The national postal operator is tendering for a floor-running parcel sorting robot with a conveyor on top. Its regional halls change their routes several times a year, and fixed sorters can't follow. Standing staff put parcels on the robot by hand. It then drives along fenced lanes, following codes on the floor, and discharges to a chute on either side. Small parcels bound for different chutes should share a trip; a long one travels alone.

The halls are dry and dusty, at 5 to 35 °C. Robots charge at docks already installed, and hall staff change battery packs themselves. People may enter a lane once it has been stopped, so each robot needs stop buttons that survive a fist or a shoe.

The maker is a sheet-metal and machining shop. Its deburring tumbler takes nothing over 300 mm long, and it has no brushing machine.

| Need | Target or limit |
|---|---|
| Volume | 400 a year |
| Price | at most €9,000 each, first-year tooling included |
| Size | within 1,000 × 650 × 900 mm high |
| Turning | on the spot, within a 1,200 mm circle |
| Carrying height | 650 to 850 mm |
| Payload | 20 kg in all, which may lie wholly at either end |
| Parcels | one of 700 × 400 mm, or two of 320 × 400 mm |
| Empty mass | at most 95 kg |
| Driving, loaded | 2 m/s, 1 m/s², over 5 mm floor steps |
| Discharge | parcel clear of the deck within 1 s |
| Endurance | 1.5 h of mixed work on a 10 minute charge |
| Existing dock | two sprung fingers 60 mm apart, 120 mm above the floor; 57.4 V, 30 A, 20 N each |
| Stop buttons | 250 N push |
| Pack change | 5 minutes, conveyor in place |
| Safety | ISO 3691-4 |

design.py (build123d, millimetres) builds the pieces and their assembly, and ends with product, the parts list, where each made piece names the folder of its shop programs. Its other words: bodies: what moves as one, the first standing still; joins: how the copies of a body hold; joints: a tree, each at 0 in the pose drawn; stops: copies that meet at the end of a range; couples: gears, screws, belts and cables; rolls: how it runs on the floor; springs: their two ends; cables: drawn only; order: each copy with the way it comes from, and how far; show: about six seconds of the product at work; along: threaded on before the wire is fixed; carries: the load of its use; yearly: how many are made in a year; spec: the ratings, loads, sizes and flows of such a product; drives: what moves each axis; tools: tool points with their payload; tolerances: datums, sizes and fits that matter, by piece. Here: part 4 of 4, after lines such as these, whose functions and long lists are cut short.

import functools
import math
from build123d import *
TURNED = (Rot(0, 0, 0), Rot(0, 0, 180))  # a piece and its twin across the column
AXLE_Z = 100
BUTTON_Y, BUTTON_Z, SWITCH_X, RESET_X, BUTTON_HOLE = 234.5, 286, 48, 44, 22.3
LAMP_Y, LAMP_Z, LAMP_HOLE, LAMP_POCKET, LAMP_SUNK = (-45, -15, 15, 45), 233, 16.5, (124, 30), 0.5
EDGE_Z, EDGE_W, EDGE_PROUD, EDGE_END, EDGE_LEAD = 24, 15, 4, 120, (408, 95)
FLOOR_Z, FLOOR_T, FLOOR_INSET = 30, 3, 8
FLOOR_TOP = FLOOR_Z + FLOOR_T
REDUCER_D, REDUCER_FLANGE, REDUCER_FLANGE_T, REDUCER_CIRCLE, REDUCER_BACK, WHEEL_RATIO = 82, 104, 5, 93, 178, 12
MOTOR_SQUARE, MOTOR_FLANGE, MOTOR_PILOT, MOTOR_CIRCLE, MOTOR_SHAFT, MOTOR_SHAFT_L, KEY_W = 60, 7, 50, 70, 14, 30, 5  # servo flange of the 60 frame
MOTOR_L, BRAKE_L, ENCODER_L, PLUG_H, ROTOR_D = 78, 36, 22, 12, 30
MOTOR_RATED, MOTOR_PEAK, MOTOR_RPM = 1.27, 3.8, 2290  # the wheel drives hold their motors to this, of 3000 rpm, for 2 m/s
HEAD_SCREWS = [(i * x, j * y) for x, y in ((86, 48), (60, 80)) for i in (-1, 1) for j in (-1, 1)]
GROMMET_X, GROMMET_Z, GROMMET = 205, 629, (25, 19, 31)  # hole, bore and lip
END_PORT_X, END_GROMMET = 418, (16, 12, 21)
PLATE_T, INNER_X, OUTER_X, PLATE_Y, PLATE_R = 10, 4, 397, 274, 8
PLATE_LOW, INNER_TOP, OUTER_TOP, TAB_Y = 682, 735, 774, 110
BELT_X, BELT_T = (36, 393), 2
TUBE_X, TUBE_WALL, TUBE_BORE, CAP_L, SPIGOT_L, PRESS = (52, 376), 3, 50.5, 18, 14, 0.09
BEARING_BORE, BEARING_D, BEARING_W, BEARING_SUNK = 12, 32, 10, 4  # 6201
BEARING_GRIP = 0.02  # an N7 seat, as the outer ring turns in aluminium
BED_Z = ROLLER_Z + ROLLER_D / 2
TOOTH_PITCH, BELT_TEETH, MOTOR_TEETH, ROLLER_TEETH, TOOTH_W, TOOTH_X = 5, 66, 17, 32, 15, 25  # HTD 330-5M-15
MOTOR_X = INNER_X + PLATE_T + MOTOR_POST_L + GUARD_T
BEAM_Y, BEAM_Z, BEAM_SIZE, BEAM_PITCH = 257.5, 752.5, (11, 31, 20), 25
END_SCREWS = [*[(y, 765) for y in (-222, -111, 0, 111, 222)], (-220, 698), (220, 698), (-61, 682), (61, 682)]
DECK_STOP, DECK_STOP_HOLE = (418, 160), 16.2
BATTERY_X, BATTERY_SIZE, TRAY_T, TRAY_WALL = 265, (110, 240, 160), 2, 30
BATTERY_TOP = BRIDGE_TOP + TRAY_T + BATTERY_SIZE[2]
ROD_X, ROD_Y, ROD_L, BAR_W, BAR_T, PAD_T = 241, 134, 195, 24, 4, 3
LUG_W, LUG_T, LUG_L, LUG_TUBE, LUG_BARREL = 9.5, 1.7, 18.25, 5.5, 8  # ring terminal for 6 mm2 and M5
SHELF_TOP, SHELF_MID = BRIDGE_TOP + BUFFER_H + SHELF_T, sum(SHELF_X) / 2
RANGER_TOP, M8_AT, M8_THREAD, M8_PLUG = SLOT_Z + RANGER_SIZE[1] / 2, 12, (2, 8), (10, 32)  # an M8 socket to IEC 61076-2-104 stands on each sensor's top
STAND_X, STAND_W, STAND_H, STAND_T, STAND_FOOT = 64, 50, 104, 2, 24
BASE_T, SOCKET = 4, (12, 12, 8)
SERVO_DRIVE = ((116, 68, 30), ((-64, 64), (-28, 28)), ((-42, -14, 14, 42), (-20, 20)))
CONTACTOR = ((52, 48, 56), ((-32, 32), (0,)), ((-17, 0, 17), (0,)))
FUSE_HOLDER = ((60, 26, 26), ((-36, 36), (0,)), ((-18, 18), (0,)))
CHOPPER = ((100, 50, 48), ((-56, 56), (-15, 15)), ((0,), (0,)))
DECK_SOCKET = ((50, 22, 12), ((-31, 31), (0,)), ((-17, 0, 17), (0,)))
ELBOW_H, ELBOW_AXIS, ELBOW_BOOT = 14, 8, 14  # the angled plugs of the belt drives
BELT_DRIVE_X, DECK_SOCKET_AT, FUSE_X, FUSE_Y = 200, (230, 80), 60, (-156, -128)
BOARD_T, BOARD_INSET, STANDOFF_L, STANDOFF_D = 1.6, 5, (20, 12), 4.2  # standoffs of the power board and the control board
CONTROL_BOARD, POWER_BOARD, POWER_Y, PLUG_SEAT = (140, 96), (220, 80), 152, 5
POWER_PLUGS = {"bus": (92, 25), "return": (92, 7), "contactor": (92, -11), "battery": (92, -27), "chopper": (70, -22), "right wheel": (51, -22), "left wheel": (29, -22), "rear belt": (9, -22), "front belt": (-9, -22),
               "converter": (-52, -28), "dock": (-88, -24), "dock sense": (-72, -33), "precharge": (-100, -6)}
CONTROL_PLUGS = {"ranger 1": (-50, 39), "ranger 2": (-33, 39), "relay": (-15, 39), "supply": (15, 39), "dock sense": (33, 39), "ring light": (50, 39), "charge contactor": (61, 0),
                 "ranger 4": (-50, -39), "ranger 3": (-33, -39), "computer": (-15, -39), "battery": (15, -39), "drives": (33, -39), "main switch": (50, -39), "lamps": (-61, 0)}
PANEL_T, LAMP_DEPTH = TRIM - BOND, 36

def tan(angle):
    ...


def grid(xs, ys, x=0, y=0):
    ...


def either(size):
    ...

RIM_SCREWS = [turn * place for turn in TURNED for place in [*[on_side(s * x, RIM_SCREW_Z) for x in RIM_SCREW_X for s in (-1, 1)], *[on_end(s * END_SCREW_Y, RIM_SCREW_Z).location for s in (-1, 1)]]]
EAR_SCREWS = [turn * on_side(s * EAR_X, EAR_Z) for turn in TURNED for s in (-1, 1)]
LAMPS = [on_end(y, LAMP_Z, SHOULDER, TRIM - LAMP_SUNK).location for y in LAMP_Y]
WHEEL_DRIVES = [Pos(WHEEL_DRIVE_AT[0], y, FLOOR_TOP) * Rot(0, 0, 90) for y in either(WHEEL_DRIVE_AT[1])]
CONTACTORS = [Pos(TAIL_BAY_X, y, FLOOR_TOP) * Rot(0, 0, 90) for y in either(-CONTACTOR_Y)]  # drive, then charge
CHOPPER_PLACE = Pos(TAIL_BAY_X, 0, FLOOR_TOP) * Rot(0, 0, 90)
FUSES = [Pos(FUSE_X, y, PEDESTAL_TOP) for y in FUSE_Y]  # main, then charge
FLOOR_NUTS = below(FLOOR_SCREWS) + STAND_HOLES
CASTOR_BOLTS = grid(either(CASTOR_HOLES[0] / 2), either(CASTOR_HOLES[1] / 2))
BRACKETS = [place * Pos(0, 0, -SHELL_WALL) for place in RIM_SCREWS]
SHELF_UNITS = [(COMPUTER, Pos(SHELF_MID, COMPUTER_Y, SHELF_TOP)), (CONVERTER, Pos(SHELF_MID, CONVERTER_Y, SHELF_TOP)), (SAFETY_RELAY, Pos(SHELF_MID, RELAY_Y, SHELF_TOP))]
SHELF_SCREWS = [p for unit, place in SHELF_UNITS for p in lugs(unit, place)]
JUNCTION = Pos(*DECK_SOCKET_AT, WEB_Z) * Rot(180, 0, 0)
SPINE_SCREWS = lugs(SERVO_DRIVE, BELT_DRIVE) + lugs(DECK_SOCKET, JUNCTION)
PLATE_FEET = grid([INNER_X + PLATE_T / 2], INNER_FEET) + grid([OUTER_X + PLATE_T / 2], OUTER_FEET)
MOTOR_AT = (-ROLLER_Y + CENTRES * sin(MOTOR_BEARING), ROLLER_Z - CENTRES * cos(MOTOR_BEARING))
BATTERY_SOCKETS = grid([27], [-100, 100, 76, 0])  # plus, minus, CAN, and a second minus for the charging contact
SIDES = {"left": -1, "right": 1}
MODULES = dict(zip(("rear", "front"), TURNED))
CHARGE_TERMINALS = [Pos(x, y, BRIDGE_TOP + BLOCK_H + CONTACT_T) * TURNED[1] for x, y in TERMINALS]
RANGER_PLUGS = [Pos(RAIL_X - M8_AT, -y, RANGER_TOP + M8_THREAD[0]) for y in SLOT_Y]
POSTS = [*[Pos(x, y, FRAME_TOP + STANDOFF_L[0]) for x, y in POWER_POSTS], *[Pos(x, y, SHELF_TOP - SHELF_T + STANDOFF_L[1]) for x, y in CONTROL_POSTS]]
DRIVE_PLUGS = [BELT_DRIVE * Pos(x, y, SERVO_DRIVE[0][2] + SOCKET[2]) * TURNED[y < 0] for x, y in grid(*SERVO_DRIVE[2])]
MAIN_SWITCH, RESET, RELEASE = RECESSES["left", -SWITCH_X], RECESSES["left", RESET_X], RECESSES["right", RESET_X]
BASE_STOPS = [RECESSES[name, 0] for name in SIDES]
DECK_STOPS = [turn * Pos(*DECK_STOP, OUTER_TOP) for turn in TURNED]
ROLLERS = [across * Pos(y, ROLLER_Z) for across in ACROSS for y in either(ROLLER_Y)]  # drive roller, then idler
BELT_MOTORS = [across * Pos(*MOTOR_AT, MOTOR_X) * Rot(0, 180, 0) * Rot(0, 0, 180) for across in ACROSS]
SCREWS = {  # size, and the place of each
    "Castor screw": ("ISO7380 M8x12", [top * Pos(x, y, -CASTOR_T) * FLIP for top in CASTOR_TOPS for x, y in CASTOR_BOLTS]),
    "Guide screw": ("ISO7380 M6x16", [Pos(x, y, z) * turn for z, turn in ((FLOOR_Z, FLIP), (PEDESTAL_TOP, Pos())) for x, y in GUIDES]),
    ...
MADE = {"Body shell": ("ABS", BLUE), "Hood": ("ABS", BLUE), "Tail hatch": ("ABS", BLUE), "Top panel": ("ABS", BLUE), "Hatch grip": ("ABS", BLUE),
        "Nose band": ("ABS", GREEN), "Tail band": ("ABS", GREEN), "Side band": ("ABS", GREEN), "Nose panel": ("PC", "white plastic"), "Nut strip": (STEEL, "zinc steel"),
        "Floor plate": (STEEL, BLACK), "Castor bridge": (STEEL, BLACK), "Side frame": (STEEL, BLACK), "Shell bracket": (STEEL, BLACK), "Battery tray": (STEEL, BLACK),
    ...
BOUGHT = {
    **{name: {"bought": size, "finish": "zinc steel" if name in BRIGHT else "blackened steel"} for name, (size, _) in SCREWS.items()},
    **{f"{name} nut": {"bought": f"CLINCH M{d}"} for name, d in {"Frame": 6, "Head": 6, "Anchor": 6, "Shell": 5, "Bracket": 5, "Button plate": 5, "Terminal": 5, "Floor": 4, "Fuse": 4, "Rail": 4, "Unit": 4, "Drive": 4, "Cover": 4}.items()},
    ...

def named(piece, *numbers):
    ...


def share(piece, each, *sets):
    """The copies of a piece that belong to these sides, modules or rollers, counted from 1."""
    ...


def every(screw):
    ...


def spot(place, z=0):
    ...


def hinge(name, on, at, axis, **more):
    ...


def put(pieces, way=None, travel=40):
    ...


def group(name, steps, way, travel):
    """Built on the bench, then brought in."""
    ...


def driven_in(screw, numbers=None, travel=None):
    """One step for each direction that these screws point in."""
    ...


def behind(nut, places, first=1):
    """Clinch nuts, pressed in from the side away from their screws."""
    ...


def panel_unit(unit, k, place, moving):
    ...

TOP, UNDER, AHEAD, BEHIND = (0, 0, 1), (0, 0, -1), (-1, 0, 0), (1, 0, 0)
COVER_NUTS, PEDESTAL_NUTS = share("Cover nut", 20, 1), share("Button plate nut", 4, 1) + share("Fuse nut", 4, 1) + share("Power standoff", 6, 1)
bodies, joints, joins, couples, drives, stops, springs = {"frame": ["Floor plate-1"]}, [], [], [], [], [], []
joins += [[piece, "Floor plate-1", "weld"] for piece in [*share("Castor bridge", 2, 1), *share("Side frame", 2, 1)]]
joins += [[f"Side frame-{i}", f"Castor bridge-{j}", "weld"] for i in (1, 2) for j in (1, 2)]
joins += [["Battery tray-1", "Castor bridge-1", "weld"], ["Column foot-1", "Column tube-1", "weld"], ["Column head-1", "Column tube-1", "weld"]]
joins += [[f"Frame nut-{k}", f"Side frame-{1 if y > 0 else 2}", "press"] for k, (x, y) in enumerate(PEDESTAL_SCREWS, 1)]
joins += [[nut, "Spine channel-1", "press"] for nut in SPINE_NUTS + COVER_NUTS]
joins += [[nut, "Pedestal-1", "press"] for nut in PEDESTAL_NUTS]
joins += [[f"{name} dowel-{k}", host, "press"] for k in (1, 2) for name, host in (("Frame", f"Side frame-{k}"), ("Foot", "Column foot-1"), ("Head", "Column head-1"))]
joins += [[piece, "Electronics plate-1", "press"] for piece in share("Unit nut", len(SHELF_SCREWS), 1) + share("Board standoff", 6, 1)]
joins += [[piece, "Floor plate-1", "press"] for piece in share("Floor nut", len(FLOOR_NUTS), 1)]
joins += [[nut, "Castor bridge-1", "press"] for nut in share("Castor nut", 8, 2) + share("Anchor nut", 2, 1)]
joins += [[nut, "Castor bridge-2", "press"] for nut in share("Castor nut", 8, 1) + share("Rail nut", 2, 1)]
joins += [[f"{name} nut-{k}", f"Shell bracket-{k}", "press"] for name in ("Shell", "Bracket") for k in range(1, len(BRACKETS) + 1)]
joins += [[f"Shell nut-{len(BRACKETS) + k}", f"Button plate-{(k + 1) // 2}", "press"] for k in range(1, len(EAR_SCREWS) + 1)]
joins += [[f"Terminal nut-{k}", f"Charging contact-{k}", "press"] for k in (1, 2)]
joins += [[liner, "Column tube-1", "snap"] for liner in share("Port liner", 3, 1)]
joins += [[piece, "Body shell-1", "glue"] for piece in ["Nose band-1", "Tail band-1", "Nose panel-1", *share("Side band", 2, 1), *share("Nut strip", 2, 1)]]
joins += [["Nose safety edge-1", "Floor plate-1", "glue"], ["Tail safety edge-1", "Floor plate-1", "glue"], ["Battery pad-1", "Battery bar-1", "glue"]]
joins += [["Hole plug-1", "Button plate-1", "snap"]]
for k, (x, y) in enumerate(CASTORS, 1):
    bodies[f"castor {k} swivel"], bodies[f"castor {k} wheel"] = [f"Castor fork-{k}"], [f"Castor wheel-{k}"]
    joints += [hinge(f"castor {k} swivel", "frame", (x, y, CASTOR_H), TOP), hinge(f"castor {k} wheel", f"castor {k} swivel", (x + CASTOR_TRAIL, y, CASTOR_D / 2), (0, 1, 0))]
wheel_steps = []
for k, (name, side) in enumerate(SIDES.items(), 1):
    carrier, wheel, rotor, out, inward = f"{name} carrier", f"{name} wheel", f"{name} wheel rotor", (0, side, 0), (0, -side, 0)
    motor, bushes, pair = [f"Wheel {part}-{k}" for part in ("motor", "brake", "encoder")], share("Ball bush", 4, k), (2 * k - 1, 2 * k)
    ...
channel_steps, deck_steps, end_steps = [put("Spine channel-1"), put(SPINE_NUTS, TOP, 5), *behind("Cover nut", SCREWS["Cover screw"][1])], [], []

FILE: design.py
for k, name in enumerate(MODULES, 1):
    out, inward = ((1, 0, 0), (-1, 0, 0))[:: 3 - 2 * k]
    roller, idler, rotor = f"{name} belt", f"{name} idler", f"{name} belt rotor"
    roller_steps = []
    for n, body, caps in ((2 * k - 1, roller, [f"Pulley cap-{k}", f"Roller cap-{3 * k - 2}"]), (2 * k, idler, named("Roller cap", 3 * k - 1, 3 * k))):
        bodies[body] = [f"Roller tube-{n}", *caps, *share("Bearing outer ring", 2, n), *share("Bore circlip", 2, n)]
        joints += [hinge(body, "frame", spot(ROLLERS[n - 1], sum(TUBE_X) / 2), BEHIND)]
        steps = [put(f"Roller tube-{n}"), put(caps[0], inward, 20), put(caps[1], out, 20)]
        for end, cap_, way in zip((2 * n - 1, 2 * n), caps, (inward, out)):
            joins += [[cap_, f"Roller tube-{n}", "press"], [f"Bearing outer ring-{end}", cap_, "press"], [f"Bore circlip-{end}", cap_, "snap"]]
            steps += [put([f"Bearing inner ring-{end}", f"Bearing outer ring-{end}"], way, 45), put(f"Bore circlip-{end}", way, 35), *[put(f"Roller shaft-{n}", out, 400)] * (way == inward)]
        joins += [[f"Roller circlip-{n}", f"Roller shaft-{n}", "snap"]]
        roller_steps += group(body, [*steps, put(f"Roller circlip-{n}", out, 35)], out, 15)
    bodies[rotor] = [f"Belt rotor-{k}", f"Motor pulley-{k}", f"Pulley set screw-{k}"]
    joints += [hinge(rotor, "frame", spot(BELT_MOTORS[k - 1]), BEHIND)]
    joins += [*[[stud, f"Slider bed-{k}", "press"] for stud in share("Bed stud", 6, k)], *[[f"{kind} grommet-{k}", "Spine channel-1", "snap"] for kind in ("Motor", "End")]]
    joins += [[f"Plate dowel-{2 * k - 1}", f"Inner plate-{k}", "press"], [f"Plate dowel-{2 * k}", f"Outer plate-{k}", "press"]]
    couples += [{"follows": rotor, "drive": roller, "between": [f"Motor pulley-{k}", f"Pulley cap-{k}"], "belt": f"Toothed belt-{k}"},  # the teeth give 32 to 17, a little less than the wheels' outsides
                {"follows": idler, "drive": roller, "between": named("Roller tube", 2 * k, 2 * k - 1), "belt": f"Conveyor belt-{k}"}]
    ratio = ROLLER_TEETH / MOTOR_TEETH
    drives += [{"joint": roller, "by": [f"Belt motor-{k}", f"Belt rotor-{k}"], "rated": round(0.97 * ratio * MOTOR_RATED, 1), "peak": round(0.97 * ratio * MOTOR_PEAK, 1), "speed": 2900}]
    motor_steps = [put([f"Belt motor-{k}", f"Belt rotor-{k}", f"Belt encoder-{k}"]), put(f"Motor pulley-{k}", inward, 30), put(f"Pulley set screw-{k}", Plane(BELT_MOTORS[k - 1]).y_dir, 8),
                   put(f"Belt guard-{k}", inward, 40), put(share("Motor standoff", 4, k), inward, 10), *driven_in("Motor screw", share("Motor screw", 4, k + 2))]
    deck_steps += [*group(f"{name} module", [
        put(f"Inner plate-{k}"), put(f"Plate dowel-{2 * k - 1}", UNDER, 10), put(share("Cross member", 3, k), out, 10), *driven_in("Member screw", share("Member screw", 6, 2 * k - 1)),
        *group(f"{name} bed", [put(f"Slider bed-{k}"), put(share("Bed stud", 6, k), TOP, 32)], TOP, 35), put(share("Bed nut", 6, k), UNDER, 12),
        put(f"Take-up block-{2 * k - 1}", out, 12), *driven_in("Take-up screw", share("Take-up screw", 2, 2 * k - 1)), *roller_steps,
        {"put": [f"Toothed belt-{k}"], "in_place": "wound"},  # both belts are endless, and are slid on slack from the open end
        *group(f"{name} motor", motor_steps, out, 30), *driven_in("Lug screw", share("Lug screw", 4, k)), put(f"Belt lid-{k}", TOP, 30), *driven_in("Lid screw", share("Lid screw", 4, k)),
        {"put": [f"Conveyor belt-{k}"], "in_place": "wound"}, *group(f"{name} outer plate", [put(f"Outer plate-{k}"), put(f"Plate dowel-{2 * k}", UNDER, 10)], out, 15),
        *driven_in("Member screw", share("Member screw", 6, 2 * k)), put(f"Take-up block-{2 * k}", out, 12),
        *driven_in("Shaft screw", share("Shaft screw", 2, k)), *driven_in("Take-up screw", share("Take-up screw", 2, 2 * k)),
        *[put([f"Beam sensor-{n}", f"Beam lens-{n}"], out, 15) for n in (2 * k - 1, 2 * k)], *driven_in("Beam screw", share("Beam screw", 4, k)), put(share("End standoff", len(END_SCREWS), k), out, 10),
        *group(f"{name} stop", [put(f"Stop plate-{k}"), *panel_unit("Deck stop", k, DECK_STOPS[k - 1], "head")], TOP, 35), *driven_in("Stop plate screw", share("Stop plate screw", 2, k))], TOP, 160),
        *driven_in("Plate screw", share("Plate screw", len(PLATE_FEET), k)), put([f"Servo drive-{k + 2}", *share("Drive plug", len(DRIVE_PLUGS), k)], UNDER, 60), put(f"Deck socket-{k}", UNDER, 60),
        *driven_in("Drive screw", share("Drive screw", len(SPINE_SCREWS), k))]
    end_steps += [put(f"End cover-{k}", out, 30), *driven_in("End screw", share("End screw", len(END_SCREWS), k)), put(f"Spine cover-{k}", UNDER, 70), *driven_in("Cover screw", share("Cover screw", 10, k))]
    channel_steps += [put(f"Motor grommet-{k}", (0, 2 * k - 3, 0), 8), put(f"End grommet-{k}", TOP, 8)]

# The stop buttons and the brake release latch in their collars. The reset button is not held: a spring in its collar returns it
for name, unit, k, place, moving, travel in (("left stop", "Stop button", 1, BASE_STOPS[0], "head", 5), ("right stop", "Stop button", 2, BASE_STOPS[1], "head", 5), ("reset", "Reset", 1, RESET, "button", 4),
                                             ("brake release", "Release", 1, RELEASE, "button", 4), ("rear stop", "Deck stop", 1, DECK_STOPS[0], "head", 4), ("front stop", "Deck stop", 2, DECK_STOPS[1], "head", 4)):
    bodies[name] = [f"{unit} {moving}-{k}"]
    joints += [hinge(name, "frame", spot(place), -Plane(place).z_dir, type="slide", range=[0, travel], holds_by=[f"{unit} {moving}-{k}", f"{unit} collar-{k}"])]
bodies["main switch"] = ["Main switch knob-1"]
joints += [hinge("main switch", "frame", spot(MAIN_SWITCH), (0, -1, 0), range=[0, 90], holds_by=["Main switch knob-1", "Main switch collar-1"])]

order = [
    put("Floor plate-1"), put(share("Floor nut", len(FLOOR_NUTS), 1), UNDER, 15),
    *group("tail bridge", [put("Castor bridge-1"), put(share("Castor nut", 8, 2), TOP, 5), put(share("Anchor nut", 2, 1), UNDER, 5)], TOP, 40),
    *group("nose bridge", [put("Castor bridge-2"), put(share("Castor nut", 8, 1), TOP, 5), *behind("Rail nut", SCREWS["Rail screw"][1])], TOP, 40),
    *[step for k in (1, 2) for step in group(f"frame {k}", [put(f"Side frame-{k}"), put([f"Frame nut-{n}" for n in range(3 - k, 9, 2)], UNDER, 5)], TOP, 80)],
    put("Battery tray-1", TOP), put(share("Frame dowel", 2, 1), TOP, 10), put(["Nose safety edge-1", "Tail safety edge-1"], UNDER, 15),
    *[step for k, place in enumerate(RIM_SCREWS, 1) for step in group(f"bracket {k}", [put(f"Shell bracket-{k}"), put(f"Bracket nut-{k}", TOP, 5), *behind("Shell nut", [place], k)], TOP, 40)],
    *driven_in("Bracket screw"),  # left loose until the shell's screws have drawn the brackets to it
    *[put([f"Castor {part}-{k}" for part in ("plate", "fork", "wheel")], UNDER, 110) for k in range(1, 5)],
    *[{"put": [f"Castor screw-{k}" for k, (x, y) in enumerate(4 * CASTOR_BOLTS, 1) if y * side > 0], "path": [[0, 0, -30], [0, 6 * side, 0], [0, 0, -80]]} for side in SIDES.values()],
    put([*share("Servo drive", 2, 1), *share("Contactor", 2, 1), "Braking chopper-1", "Ring light-1"], TOP, 170), *driven_in("Floor screw"), *wheel_steps,
    *group("camera", [put("Camera stand-1"), put("Floor camera-1", UNDER, 20), *driven_in("Camera screw")], TOP, 170), *driven_in("Stand screw"),
    *group("pedestal", [put("Pedestal-1"), put(PEDESTAL_NUTS, UNDER, 25), *[put([f"Buffer stud-{k}", f"Buffer-{k}"], UNDER, 20) for k in (5, 6)], put(named("Stud nut", 1, 2), TOP, 16),
                        *group("column", [put("Column tube-1"), put("Column foot-1", UNDER, 15), put("Column head-1", TOP, 10), put(share("Foot dowel", 2, 1), UNDER, 10), put(share("Head dowel", 2, 1), TOP, 10),
                                          put("Port liner-1", BEHIND, 10), put("Port liner-2", AHEAD, 10), put("Port liner-3", (0, 1, 0), 10)], TOP, 10),
                        *driven_in("Foot screw")], TOP, 60), *driven_in("Pedestal screw"), *driven_in("Guide screw", share("Guide screw", 4, 2)),
    put(["Power board-1", "Main fuse-1", "Charge fuse-1"], TOP, 40), *driven_in("Board screw", share("Board screw", 6, 1)), *driven_in("Fuse screw"),
    *group("sensors", [put("Sensor rail-1"), put(share("Range sensor", 4, 1), AHEAD, 10), *driven_in("Ranger screw")], TOP, 120), *driven_in("Rail screw"), put(share("Ranger plug", 4, 1), TOP, 10),
    *[put([f"Mount {part}-{k}" for part in ("stud", "rubber", "nut")], TOP, 20) for k in range(1, 5)], put(named("Stud nut", 3, 4, 5, 6), UNDER, 110),
    *group("electronics", [put("Electronics plate-1"), put(share("Unit nut", len(SHELF_SCREWS), 1) + share("Board standoff", 6, 1), UNDER, 15), put("Control board-1", TOP), *driven_in("Board screw", share("Board screw", 6, 2)),
                           put(["Navigation computer-1", *share("Antenna", 2, 1)], TOP), put(["Converter-1", "Safety relay-1"], TOP), *driven_in("Unit screw")], TOP, 40), *driven_in("Mount screw"),
    put("Charging block-1", TOP), *driven_in("Block screw"), put(share("Block nut", 2, 1), UNDER, 110),
    *[step for k in (1, 2) for step in group(f"contact {k}", [put(f"Charging contact-{k}"), put(f"Terminal nut-{k}", UNDER, 5)], TOP, 40)],
    *driven_in("Contact screw"), put(share("Cable lug", 2, 1), TOP), *driven_in("Terminal screw"),
    put(share("Battery rod", 2, 1), TOP, 15), put(share("Rod nut", 2, 1), TOP, ROD_L),
    *group("shell", [put("Body shell-1"), put(share("Nut strip", 2, 1), UNDER, 10), put("Nose band-1", TOP, 200), put("Tail band-1", TOP, 80), put("Nose panel-1", AHEAD, 20),
                     put("Side band-1", (0, 1, 0), 40), put("Side band-2", (0, -1, 0), 40),
                     *[step for k, side in ((1, 1), (2, -1)) for step in group(f"button plate {k}", [put(f"Button plate-{k}"), *behind("Shell nut", EAR_SCREWS[2 * k - 2:2 * k], len(BRACKETS) + 2 * k - 1)], (0, -side, 0), 40)],
                     *driven_in("Shell screw", every("Shell screw")[len(BRACKETS):]), put("Hole plug-1", (0, 1, 0), 12), *panel_unit("Release", 1, RELEASE, "button"),
                     *[step for k, lamp in enumerate(LAMPS, 1) for step in (put(f"Status lamp-{k}", Plane(lamp).z_dir), put(f"Lamp nut-{k}", -Plane(lamp).z_dir))],
                     *panel_unit("Stop button", 1, BASE_STOPS[0], "head"), *panel_unit("Stop button", 2, BASE_STOPS[1], "head"), *panel_unit("Reset", 1, RESET, "button"), *panel_unit("Main switch", 1, MAIN_SWITCH, "knob")], TOP, 640),
    *driven_in("Shell screw", every("Shell screw")[:len(BRACKETS)]), *driven_in("Button plate screw"),
    put("Battery-1", TOP, 240), *group("battery bar", [put("Battery bar-1"), put("Battery pad-1", UNDER, 10)], TOP, 80), put(share("Rod nut", 2, 2), TOP, 60),
    put("Hood-1", TOP, 60), *group("hatch", [put("Tail hatch-1"), put("Hatch grip-1", TOP, 10), *driven_in("Grip screw")], TOP, 40), *[{"put": [f"Top panel-{k}"], "path": [[0, 0, 30], [0, 300 * side, 0]]} for k, side in ((1, 1), (2, -1))], *driven_in("Top screw"),
    *group("deck", channel_steps + deck_steps, TOP, 80),
    *[{"put": [f"Head screw-{k}" for k, (x, y) in enumerate(HEAD_SCREWS, 1) if y * side > 0], "path": [[0, 0, -120], [0, 300 * side, 0]]} for side in SIDES.values()], *end_steps,
]

# Held this close, each cap presses into its tube by 0.06 to 0.12.
SPIGOT_FIT, SEAT_FIT = (TUBE_BORE + PRESS, -SPIGOT_L / 2, "js7"), (BEARING_D - BEARING_GRIP, CAP_L - BEARING_W, "JS7")
CLOSE_FITS = {"Roller cap": [SPIGOT_FIT, SEAT_FIT], "Pulley cap": [SPIGOT_FIT, SEAT_FIT], "Roller tube": [(TUBE_BORE, z, "JS7") for z in (SPIGOT_L / 2, TUBE_X[1] - TUBE_X[0] - SPIGOT_L / 2)]}


def lead(d, finish, *corners, leaves="frame"):
    """A cable along these corners, each rounded to a little over three diameters."""
    points = [Vector(c) for c in corners]
    ways = [(b - a).normalized() for a, b in zip(points, points[1:])]
    through = [[leaves, points[0], ways[0]]]
    for corner, a, b in zip(points[1:], ways, ways[1:]):
        back = 3.3 * d * tan(a.get_angle(b) / 2)
        through += [["frame", corner - a * back, a], ["frame", corner + b * back, b]]
    through += [["frame", points[-1], ways[-1]]]
    return {"d": d, "finish": f"{finish} rubber", "through": [[body, [round(v, 2) for v in at], [round(v, 4) for v in way]] for body, at, way in through]}


def socket(unit, place, k, aside=0):
    x, y = grid(*unit[2])[k]
    return (place * Pos(x, y + aside, unit[0][2] + SOCKET[2])).position


def over(point, z):
    return point[0], point[1], z


def hop(d, finish, start, z, end, *between):
    """Up out of one socket, along at this height, and down into another."""
    start, end = tuple(start), tuple(end)
    return lead(d, finish, start, over(start, z), *between, over(end, z), end)


def power(name, aside=0):
    return POWER_PLUGS[name][0], POWER_Y + POWER_PLUGS[name][1] + aside, POSTS[0].position.Z + BOARD_T + PLUG_SEAT


def control(name, aside=0):
    return SHELF_MID + CONTROL_PLUGS[name][0], CONTROL_PLUGS[name][1] + aside, POSTS[-1].position.Z + BOARD_T


def battery(k):
    return BATTERY_X + BATTERY_SOCKETS[k][0], BATTERY_SOCKETS[k][1], BATTERY_TOP + SOCKET[2]


def relay(k, z, aside=0):
    """The last two corners of a cable that drops into the safety relay."""
    end = tuple(socket(*SHELF_UNITS[2], k, aside))
    return over(end, z), end


def into(end, z):
    return over(tuple(end), z), tuple(end)


def out_of(start, z):
    return into(start, z)[::-1]


def wheel_drive(side, row, n):
    """A socket of the left (0) or right (1) wheel drive: in the row toward the motor (0) or the nose (1), counted outward."""
    return socket(SERVO_DRIVE, WHEEL_DRIVES[side], 2 * (n if side else 3 - n) + row)


def elbow(k):
    """Where the cable leaves this plug of the rear belt drive."""
    return spot(DRIVE_PLUGS[k] * Pos(0, ELBOW_BOOT), ELBOW_AXIS)


# Supply rails
#   Battery, 14 cells, 50.4 V 12 Ah (42 V empty, 58.8 V at its charge limit), 67 A at the most: its one plus lead runs through the main fuse to the main switch,
#   which feeds the power board, the drive contactor and the charge branch. Fuses, switch, contactors and drives are rated 80 V, and the converter 75 V.
#   Charge, 30 A: from the contacts through the charge contactor and the charge fuse to the main switch's load side. The dock stops at 57.4 V, which leaves room for braking.
#   The charge contactor's coil is fed through the main switch's auxiliary contact, so OFF drops it, and parts the contacts from the pack even if it has welded.
#   The control board reads that auxiliary contact, the contactor's mirror contact and the volts on the charging contacts; it closes the contactor only on a live dock,
#   opens it when the pack reports no more current, and won't drive off until the mirror contact has closed.
#   Drive bus, the pack's volts, 64 A at the most: behind the drive contactor. Each wheel drive has a 30 A fuse and an XT60 for its 29 A peak; each belt drive (3 A, 9 A peak)
#   and the braking chopper (13.2 A) have a 15 A fuse and an XT30. The chopper switches on at 62 V and off at 61 V, above anything the pack can hold, so it conducts only
#   if the pack is cut off during a stop (230 J, 320 W at first, against its 820 W). The bus's clamp stands off 64 V.
#   24 V, 5 A: the converter, fed from the pack or from the charging contacts, each through a fuse and a pair of diodes, so that the dock or a hand charger wakes a robot whose pack has cut off.
#   The contacts' pair are silicon rectifiers, which leak too little back from the pack to be read as a live dock.
#   It feeds the safety relay, the computer and the control board, and through that board the drives' logic, the sensors, the lamps and the charge contactor's coil.
#   5 V and 3.3 V are made on the control board.
# Each motor, encoder and brake has its own cable to its servo drive. The drives, the range sensors and the pack talk to the control board on CAN;
# the camera goes to the computer, and each module's two parcel sensors to the inputs of its belt drive.
# Stop circuit
#   The four stop buttons, the brake release and both safety edges form two closed channels of the safety relay; the lit button resets it, if the drive contactor's mirror contact has closed.
#   When it drops, both belt drives lose their safe torque off at once, and the wheel drives make a quick stop at 8 N m each, which the tyres hold and which is meant to keep the tail down (1.44 s from 2 m/s, loaded).
#   After 1.5 s it takes the wheel drives' safe torque off, so that the brakes fall in on standing wheels, and drops the contactor and the precharge relay, which empties the bus.
#   The contactor's coil returns through the control board, which closes it once the bus is charged.
#   Pressed in, the brake release opens both channels with its two NC contacts and lifts both brakes with its NO, on a lead of six cores, so that the robot can be pushed.
#   Its cap is flush, so that a blow on the stop button beside it doesn't press it.
#   The robot runs in fenced lanes and turns on the spot, so the range sensors face its way and stop it short of what lies ahead. It backs only into the dock, at 0.05 m/s,
#   with the wheel drives held to 4 N m each; the quick stop keeps its 8 N m.
#   The safety edges guard only against low things at that speed, from which it stops in 1.9 of their 4 mm.
# The red and black leads of 7 and 6 are single silicone cores of 10 and 6 mm2; every other cable but the dock's feed carries its own return.
# The deck parts from the base at the belt drives' plugs and the deck sockets: the column's five leads are fed through before the deck goes on, and are plugged in from below.
# The leads of the shell's buttons and lamps belong to the chassis, and are put on through the service openings once the shell is down.
# The boards' small plugs: the six CAN leads share XH 4 and one pin-out. Each other lead has a plug of its own: supply VH 2, precharge VH 3, ring light XH 2, computer XH 3, lamps XH 5,
# dock sense PH 2 (at both ends), main switch PH 3, safety relay PH 4, charge contactor PH 5.
# Apart from the range sensors' plugs and the charging contacts' lugs, straight plugs, lugs and ties are not drawn: each cable ends at its socket
SWITCH_BACK, STOP_BACK, PLUG_Z = -BUTTON_Y + 52, BUTTON_Y - 47, AXLE_Z + MOTOR_SQUARE / 2 + PLUG_H / 2
CHARGE_LUGS = [[spot(terminal * Pos(x, 0), LUG_TUBE / 2) for x in (LUG_L, LUG_L + 25)] for terminal in CHARGE_TERMINALS]
ELBOW_Z = elbow(0)[2]
cables = [
    hop(7, "red", battery(0), 302, socket(FUSE_HOLDER, FUSES[0], 1)),
    lead(7, "red", *out_of(socket(FUSE_HOLDER, FUSES[0], 0), 262), (10 - SWITCH_X, -135, BUTTON_Z), (10 - SWITCH_X, SWITCH_BACK, BUTTON_Z)),
    lead(7, "red", (-10 - SWITCH_X, SWITCH_BACK, BUTTON_Z), (-10 - SWITCH_X, -104, BUTTON_Z), (130, -104, 274), *into(power("battery"), 274)),
    hop(7, "red", power("contactor"), 240, socket(CONTACTOR, CONTACTORS[0], 0)),
    hop(7, "red", socket(CONTACTOR, CONTACTORS[0], 2), 240, power("bus")),
    hop(7, "black", battery(1), 302, power("return")),
    hop(5, "black", power("chopper"), 254, socket(CHOPPER, CHOPPER_PLACE, 0)),
    lead(7, "red", (-10 - SWITCH_X, SWITCH_BACK, BUTTON_Z - 8), (-10 - SWITCH_X, -150, BUTTON_Z - 8), (-30, -120, 256), *into(socket(FUSE_HOLDER, FUSES[1], 0), 256)),
    lead(3, "grey", (-SWITCH_X, SWITCH_BACK, BUTTON_Z - 17), (-SWITCH_X, -168, BUTTON_Z - 17), (-130, -168, 226), (-150, -50, 226), *into(control("main switch"), 226)),
    lead(3, "grey", *out_of(power("dock sense"), 238), (-150, 60, 238), *into(control("dock sense"), 238)),
    hop(6, "red", socket(FUSE_HOLDER, FUSES[1], 1), 256, socket(CONTACTOR, CONTACTORS[1], 2)),
    lead(6, "red", *CHARGE_LUGS[0], (342, -165, 150), *into(socket(CONTACTOR, CONTACTORS[1], 0, -3.6), 150)),
    lead(6, "black", *CHARGE_LUGS[1], (338, 10, 225), (335, 0, 296), *into(battery(3), 296)),
    lead(4, "red", *out_of(socket(CONTACTOR, CONTACTORS[1], 0, 3.6), 230), (110, 100, 230), (-60, 100, 230), *into(power("dock"), 230)),
    lead(4, "grey", *out_of(battery(2), 290), (150, 76, 290), (105, -98, 215), (-190, -98, 215), *into(control("battery"), 200)),
    hop(5, "black", power("converter"), 244, socket(*SHELF_UNITS[1], 3), (-177, 124, 244)),
    hop(4, "black", socket(*SHELF_UNITS[1], 2), 182, control("supply")),
    hop(4, "black", socket(*SHELF_UNITS[1], 1), 222, relay(0, 0)[1]),
    hop(4, "black", socket(*SHELF_UNITS[1], 0), 205, socket(*SHELF_UNITS[0], 0)),
    hop(4, "grey", socket(*SHELF_UNITS[0], 1), 190, control("computer")),
    hop(3, "grey", relay(1, 0, -3)[1], 210, control("relay")),
    lead(3, "yellow", *out_of(power("precharge"), 234), (-150, 186, 234), (-333, 186, 234), *relay(1, 234, 3)),
    lead(4, "yellow", *out_of(socket(CONTACTOR, CONTACTORS[0], 1), 153), (-180, 147, 153), (-180, 147, 214), *relay(7, 214, -3)),
    lead(4, "grey", *out_of(socket(CONTACTOR, CONTACTORS[1], 1), 153), (-186, -146, 153), (-186, -30, 178), *into(control("charge contactor"), 178)),
    lead(4, "blue", *out_of((0, 0, FLOOR_TOP + STAND_H + STAND_T + 6), 165), (-90, -10, 165), (-125, -10, 148), (-176, -10, 148), (-176, -30, 205), *into(socket(*SHELF_UNITS[0], 2), 205)),
    lead(3, "grey", (-21, -20, FLOOR_TOP + 14), (-21, -34, 62), (-194, -34, 62), (-194, 20, 168), *into(control("ring light"), 168)),
    lead(3, "yellow", (RESET_X, SWITCH_BACK, BUTTON_Z + 16), (RESET_X, -162, BUTTON_Z + 16), (-224, -162, BUTTON_Z + 16), (-224, 104, 260), *relay(7, 260, 3)),
    lead(4, "yellow", (0, -STOP_BACK, BUTTON_Z + 10), (0, -150, BUTTON_Z + 10), (-214, -150, BUTTON_Z + 10), (-214, 100, 252), *relay(6, 252, -3)),

    lead(4, "yellow", (0, STOP_BACK, BUTTON_Z + 10), (0, 147, BUTTON_Z + 10), *relay(5, BUTTON_Z + 10, -3)),
    lead(5, "yellow", (-RESET_X, -SWITCH_BACK, BUTTON_Z), (-RESET_X, 153, BUTTON_Z), *relay(5, BUTTON_Z, 3)),
    lead(5, "yellow", *relay(6, 214, 3)[::-1], (-240, 176, 214), *into(wheel_drive(1, 1, 3), 214)),
    hop(5, "yellow", wheel_drive(1, 1, 1), 118, wheel_drive(0, 1, 1)),
    lead(3, "yellow", *out_of((-EDGE_LEAD[0], EDGE_LEAD[1], FLOOR_Z), 150), (-375, 130, 180), (-365, 140, 215), *relay(2, 215, -3)),
    lead(3, "yellow", *out_of((*EDGE_LEAD, FLOOR_Z), 150), (345, 178, 225), (190, 178, 256), (-200, 178, 256), (-290, 178, 225), *relay(2, 225, 3)),
    lead(8, "black", *out_of(power("left wheel"), 290), (-120, 116, 290), (-166, -100, 280), *into(wheel_drive(0, 0, 3), 280)),
    hop(8, "black", power("right wheel"), 306, wheel_drive(1, 0, 3)),
    # CAN and 24 V logic, from drive to drive
    lead(5, "violet", *out_of(control("drives"), 190), *into(wheel_drive(0, 1, 2), 190)),
    hop(5, "violet", wheel_drive(0, 1, 0), 100, wheel_drive(1, 1, 0)),
    lead(5, "violet", *out_of(wheel_drive(1, 1, 2), 278), (-120, 104, 278), (0, 104, 278), (0, 50, 278), (0, 50, 340), (54, 9, 520), (54, 9, ELBOW_Z), (98, 9, ELBOW_Z), (116, 56, ELBOW_Z), (158, 56, ELBOW_Z), elbow(0)),
    lead(5, "violet", elbow(2), (186, 68, ELBOW_Z), (132, 68, 636), (104, 0, 636), (-104, 0, 636), (-124, -56, ELBOW_Z), (-158, -56, ELBOW_Z), spot(TURNED[1] * Pos(elbow(0)))),
    *[hop(4, "grey", spot(plug, M8_PLUG[1]), 190 if k in (1, 4) else 200, control(f"ranger {k}")) for k, plug in enumerate(RANGER_PLUGS, 1)],
    *[lead(2.5, "white", spot(lamp, -LAMP_DEPTH), spot(lamp, -LAMP_DEPTH - 22), *into(control("lamps", -y / 8), 180)) for lamp, y in zip(LAMPS, [-y for y in LAMP_Y])],
]
for k, (name, side) in enumerate(SIDES.items()):
    for d, finish, y, n in ((7, "orange", REDUCER_BACK - MOTOR_L + 12, 2), (4, "black", REDUCER_BACK - MOTOR_L - BRAKE_L / 2, 1), (5, "green", REDUCER_BACK - MOTOR_L - BRAKE_L - ENCODER_L / 2, 0)):
        cables += [lead(d, finish, (-10, side * y, PLUG_Z), *into(wheel_drive(k, 0, n), PLUG_Z + 8), leaves=f"{name} carrier")]
for k, (name, turn) in enumerate(MODULES.items()):
    def deck(*corners):
        return [spot(turn * Pos(tuple(corner))) for corner in corners]

    side, plug_y, back = 1 - 2 * k, MOTOR_AT[0] + MOTOR_SQUARE / 2 + PLUG_H, OUTER_X + PLATE_T + 6
    to_end = [(385, 0, 642), (END_PORT_X, 0, 642), (END_PORT_X, 0, 735)]
    column, drive, button = [into(socket(DECK_SOCKET, JUNCTION, n), ELBOW_Z - 4) for n in range(3)]
    cables += [lead(7, "black", *out_of(power(f"{name} belt"), 254), (9 * side, 10, 254), (9 * side, 10, 330), *deck((50, -9, 520), (50, -9, ELBOW_Z), (96, -9, ELBOW_Z), (116, -62, ELBOW_Z), (158, -62, ELBOW_Z), elbow(1))),
               lead(6, "orange", *deck(elbow(3), (186, -50, ELBOW_Z), (GROMMET_X - 3, -82, GROMMET_Z), (GROMMET_X - 3, -127, GROMMET_Z), (172, -127, GROMMET_Z), (135, -115, GROMMET_Z), (MOTOR_X + MOTOR_L - 12, plug_y, MOTOR_AT[1]))),
               lead(4, "green", *deck(elbow(5), (214, -48, ELBOW_Z), (GROMMET_X + 4, -80, GROMMET_Z), (GROMMET_X + 4, plug_y - 6, GROMMET_Z), (MOTOR_X + MOTOR_L + ENCODER_L / 2 + 8, plug_y - 6, MOTOR_AT[1]))),
               # The stop circuit's lead carries the button's two channels and the drive's safe torque off.
               lead(5, "yellow", *relay(4 - k, 268)[::-1], (-282 - 16 * k, 116 - 9 * k, 268), (7 * side, 116 - 9 * k, 268), (7 * side, 30, 268), (7 * side, 30, 335),
                    *deck((36, 9, 520), (36, 9, 627), (98, 9, 627), (110, DECK_SOCKET_AT[1], 622), *column)),
               lead(4, "yellow", *deck(elbow(4), (214, 48, ELBOW_Z), *drive)),
               lead(4, "yellow", *deck(*button[::-1], (285, 66, ELBOW_Z - 4), (340, 0, 636), *to_end[:2], (END_PORT_X, 0, 690), (END_PORT_X, DECK_STOP[1], 712), (*DECK_STOP, OUTER_TOP - 28))),
               *[lead(3, "grey", *deck(elbow(n), (242, y / 5, ELBOW_Z), (300, y / 6, 642), *[(px + y / 65, y / 200, pz - y / 65) for px, py, pz in to_end], (back, y * 0.8, 735), (back, y * 0.9, BEAM_Z), (back, y, BEAM_Z)))
                 for n, y in zip((7, 6), either(BEAM_Y - BEAM_SIZE[0] / 2))]]

product = {
    "name": "Parcel sorting robot with two cross belts", "yearly": 400,
    "pieces": {**{name: {"folder": name.lower().replace(" ", "_").replace("-", "_"), "material": material, "finish": finish} for name, (material, finish) in MADE.items()}, **BOUGHT},
    "bodies": bodies, "joins": joins, "joints": joints, "stops": stops, "couples": couples, "drives": drives, "springs": springs, "cables": cables, "order": order,
    "rolls": {"along": list(AHEAD), "wheels": [["left wheel", "Tyre-1"], ["right wheel", "Tyre-2"], *[[f"castor {k} wheel", f"Castor wheel-{k}"] for k in range(1, 5)]]},
    "tools": [{"on": "Slider bed-1", "at": [sum(BELT_X) / 2, 0, BED_Z], "payload_kg": 20}],
    "carries": [{"on": ["Slider bed-1"], "newtons": 200}],  # either belt takes the whole payload
    "tolerances": {name: {"general": "ISO 2768-mK", "features": [{"at": [d / 2, 0, z], "size": size} for d, z, size in fits]} for name, fits in CLOSE_FITS.items()},
    "show": [{"move": {"roll": 700}, "seconds": 2}, {"move": {"front belt": 1080}, "seconds": 1}, {"move": {"rear belt": -1080}, "seconds": 1},
             {"move": {"front belt": 2160, "rear belt": 0}, "seconds": 1}, {"move": {"roll": 1400}, "seconds": 2}],
    "spec": {"grams": 75000, "volts": 50.4, "watts": 350, "run_hours": 1.5},
}
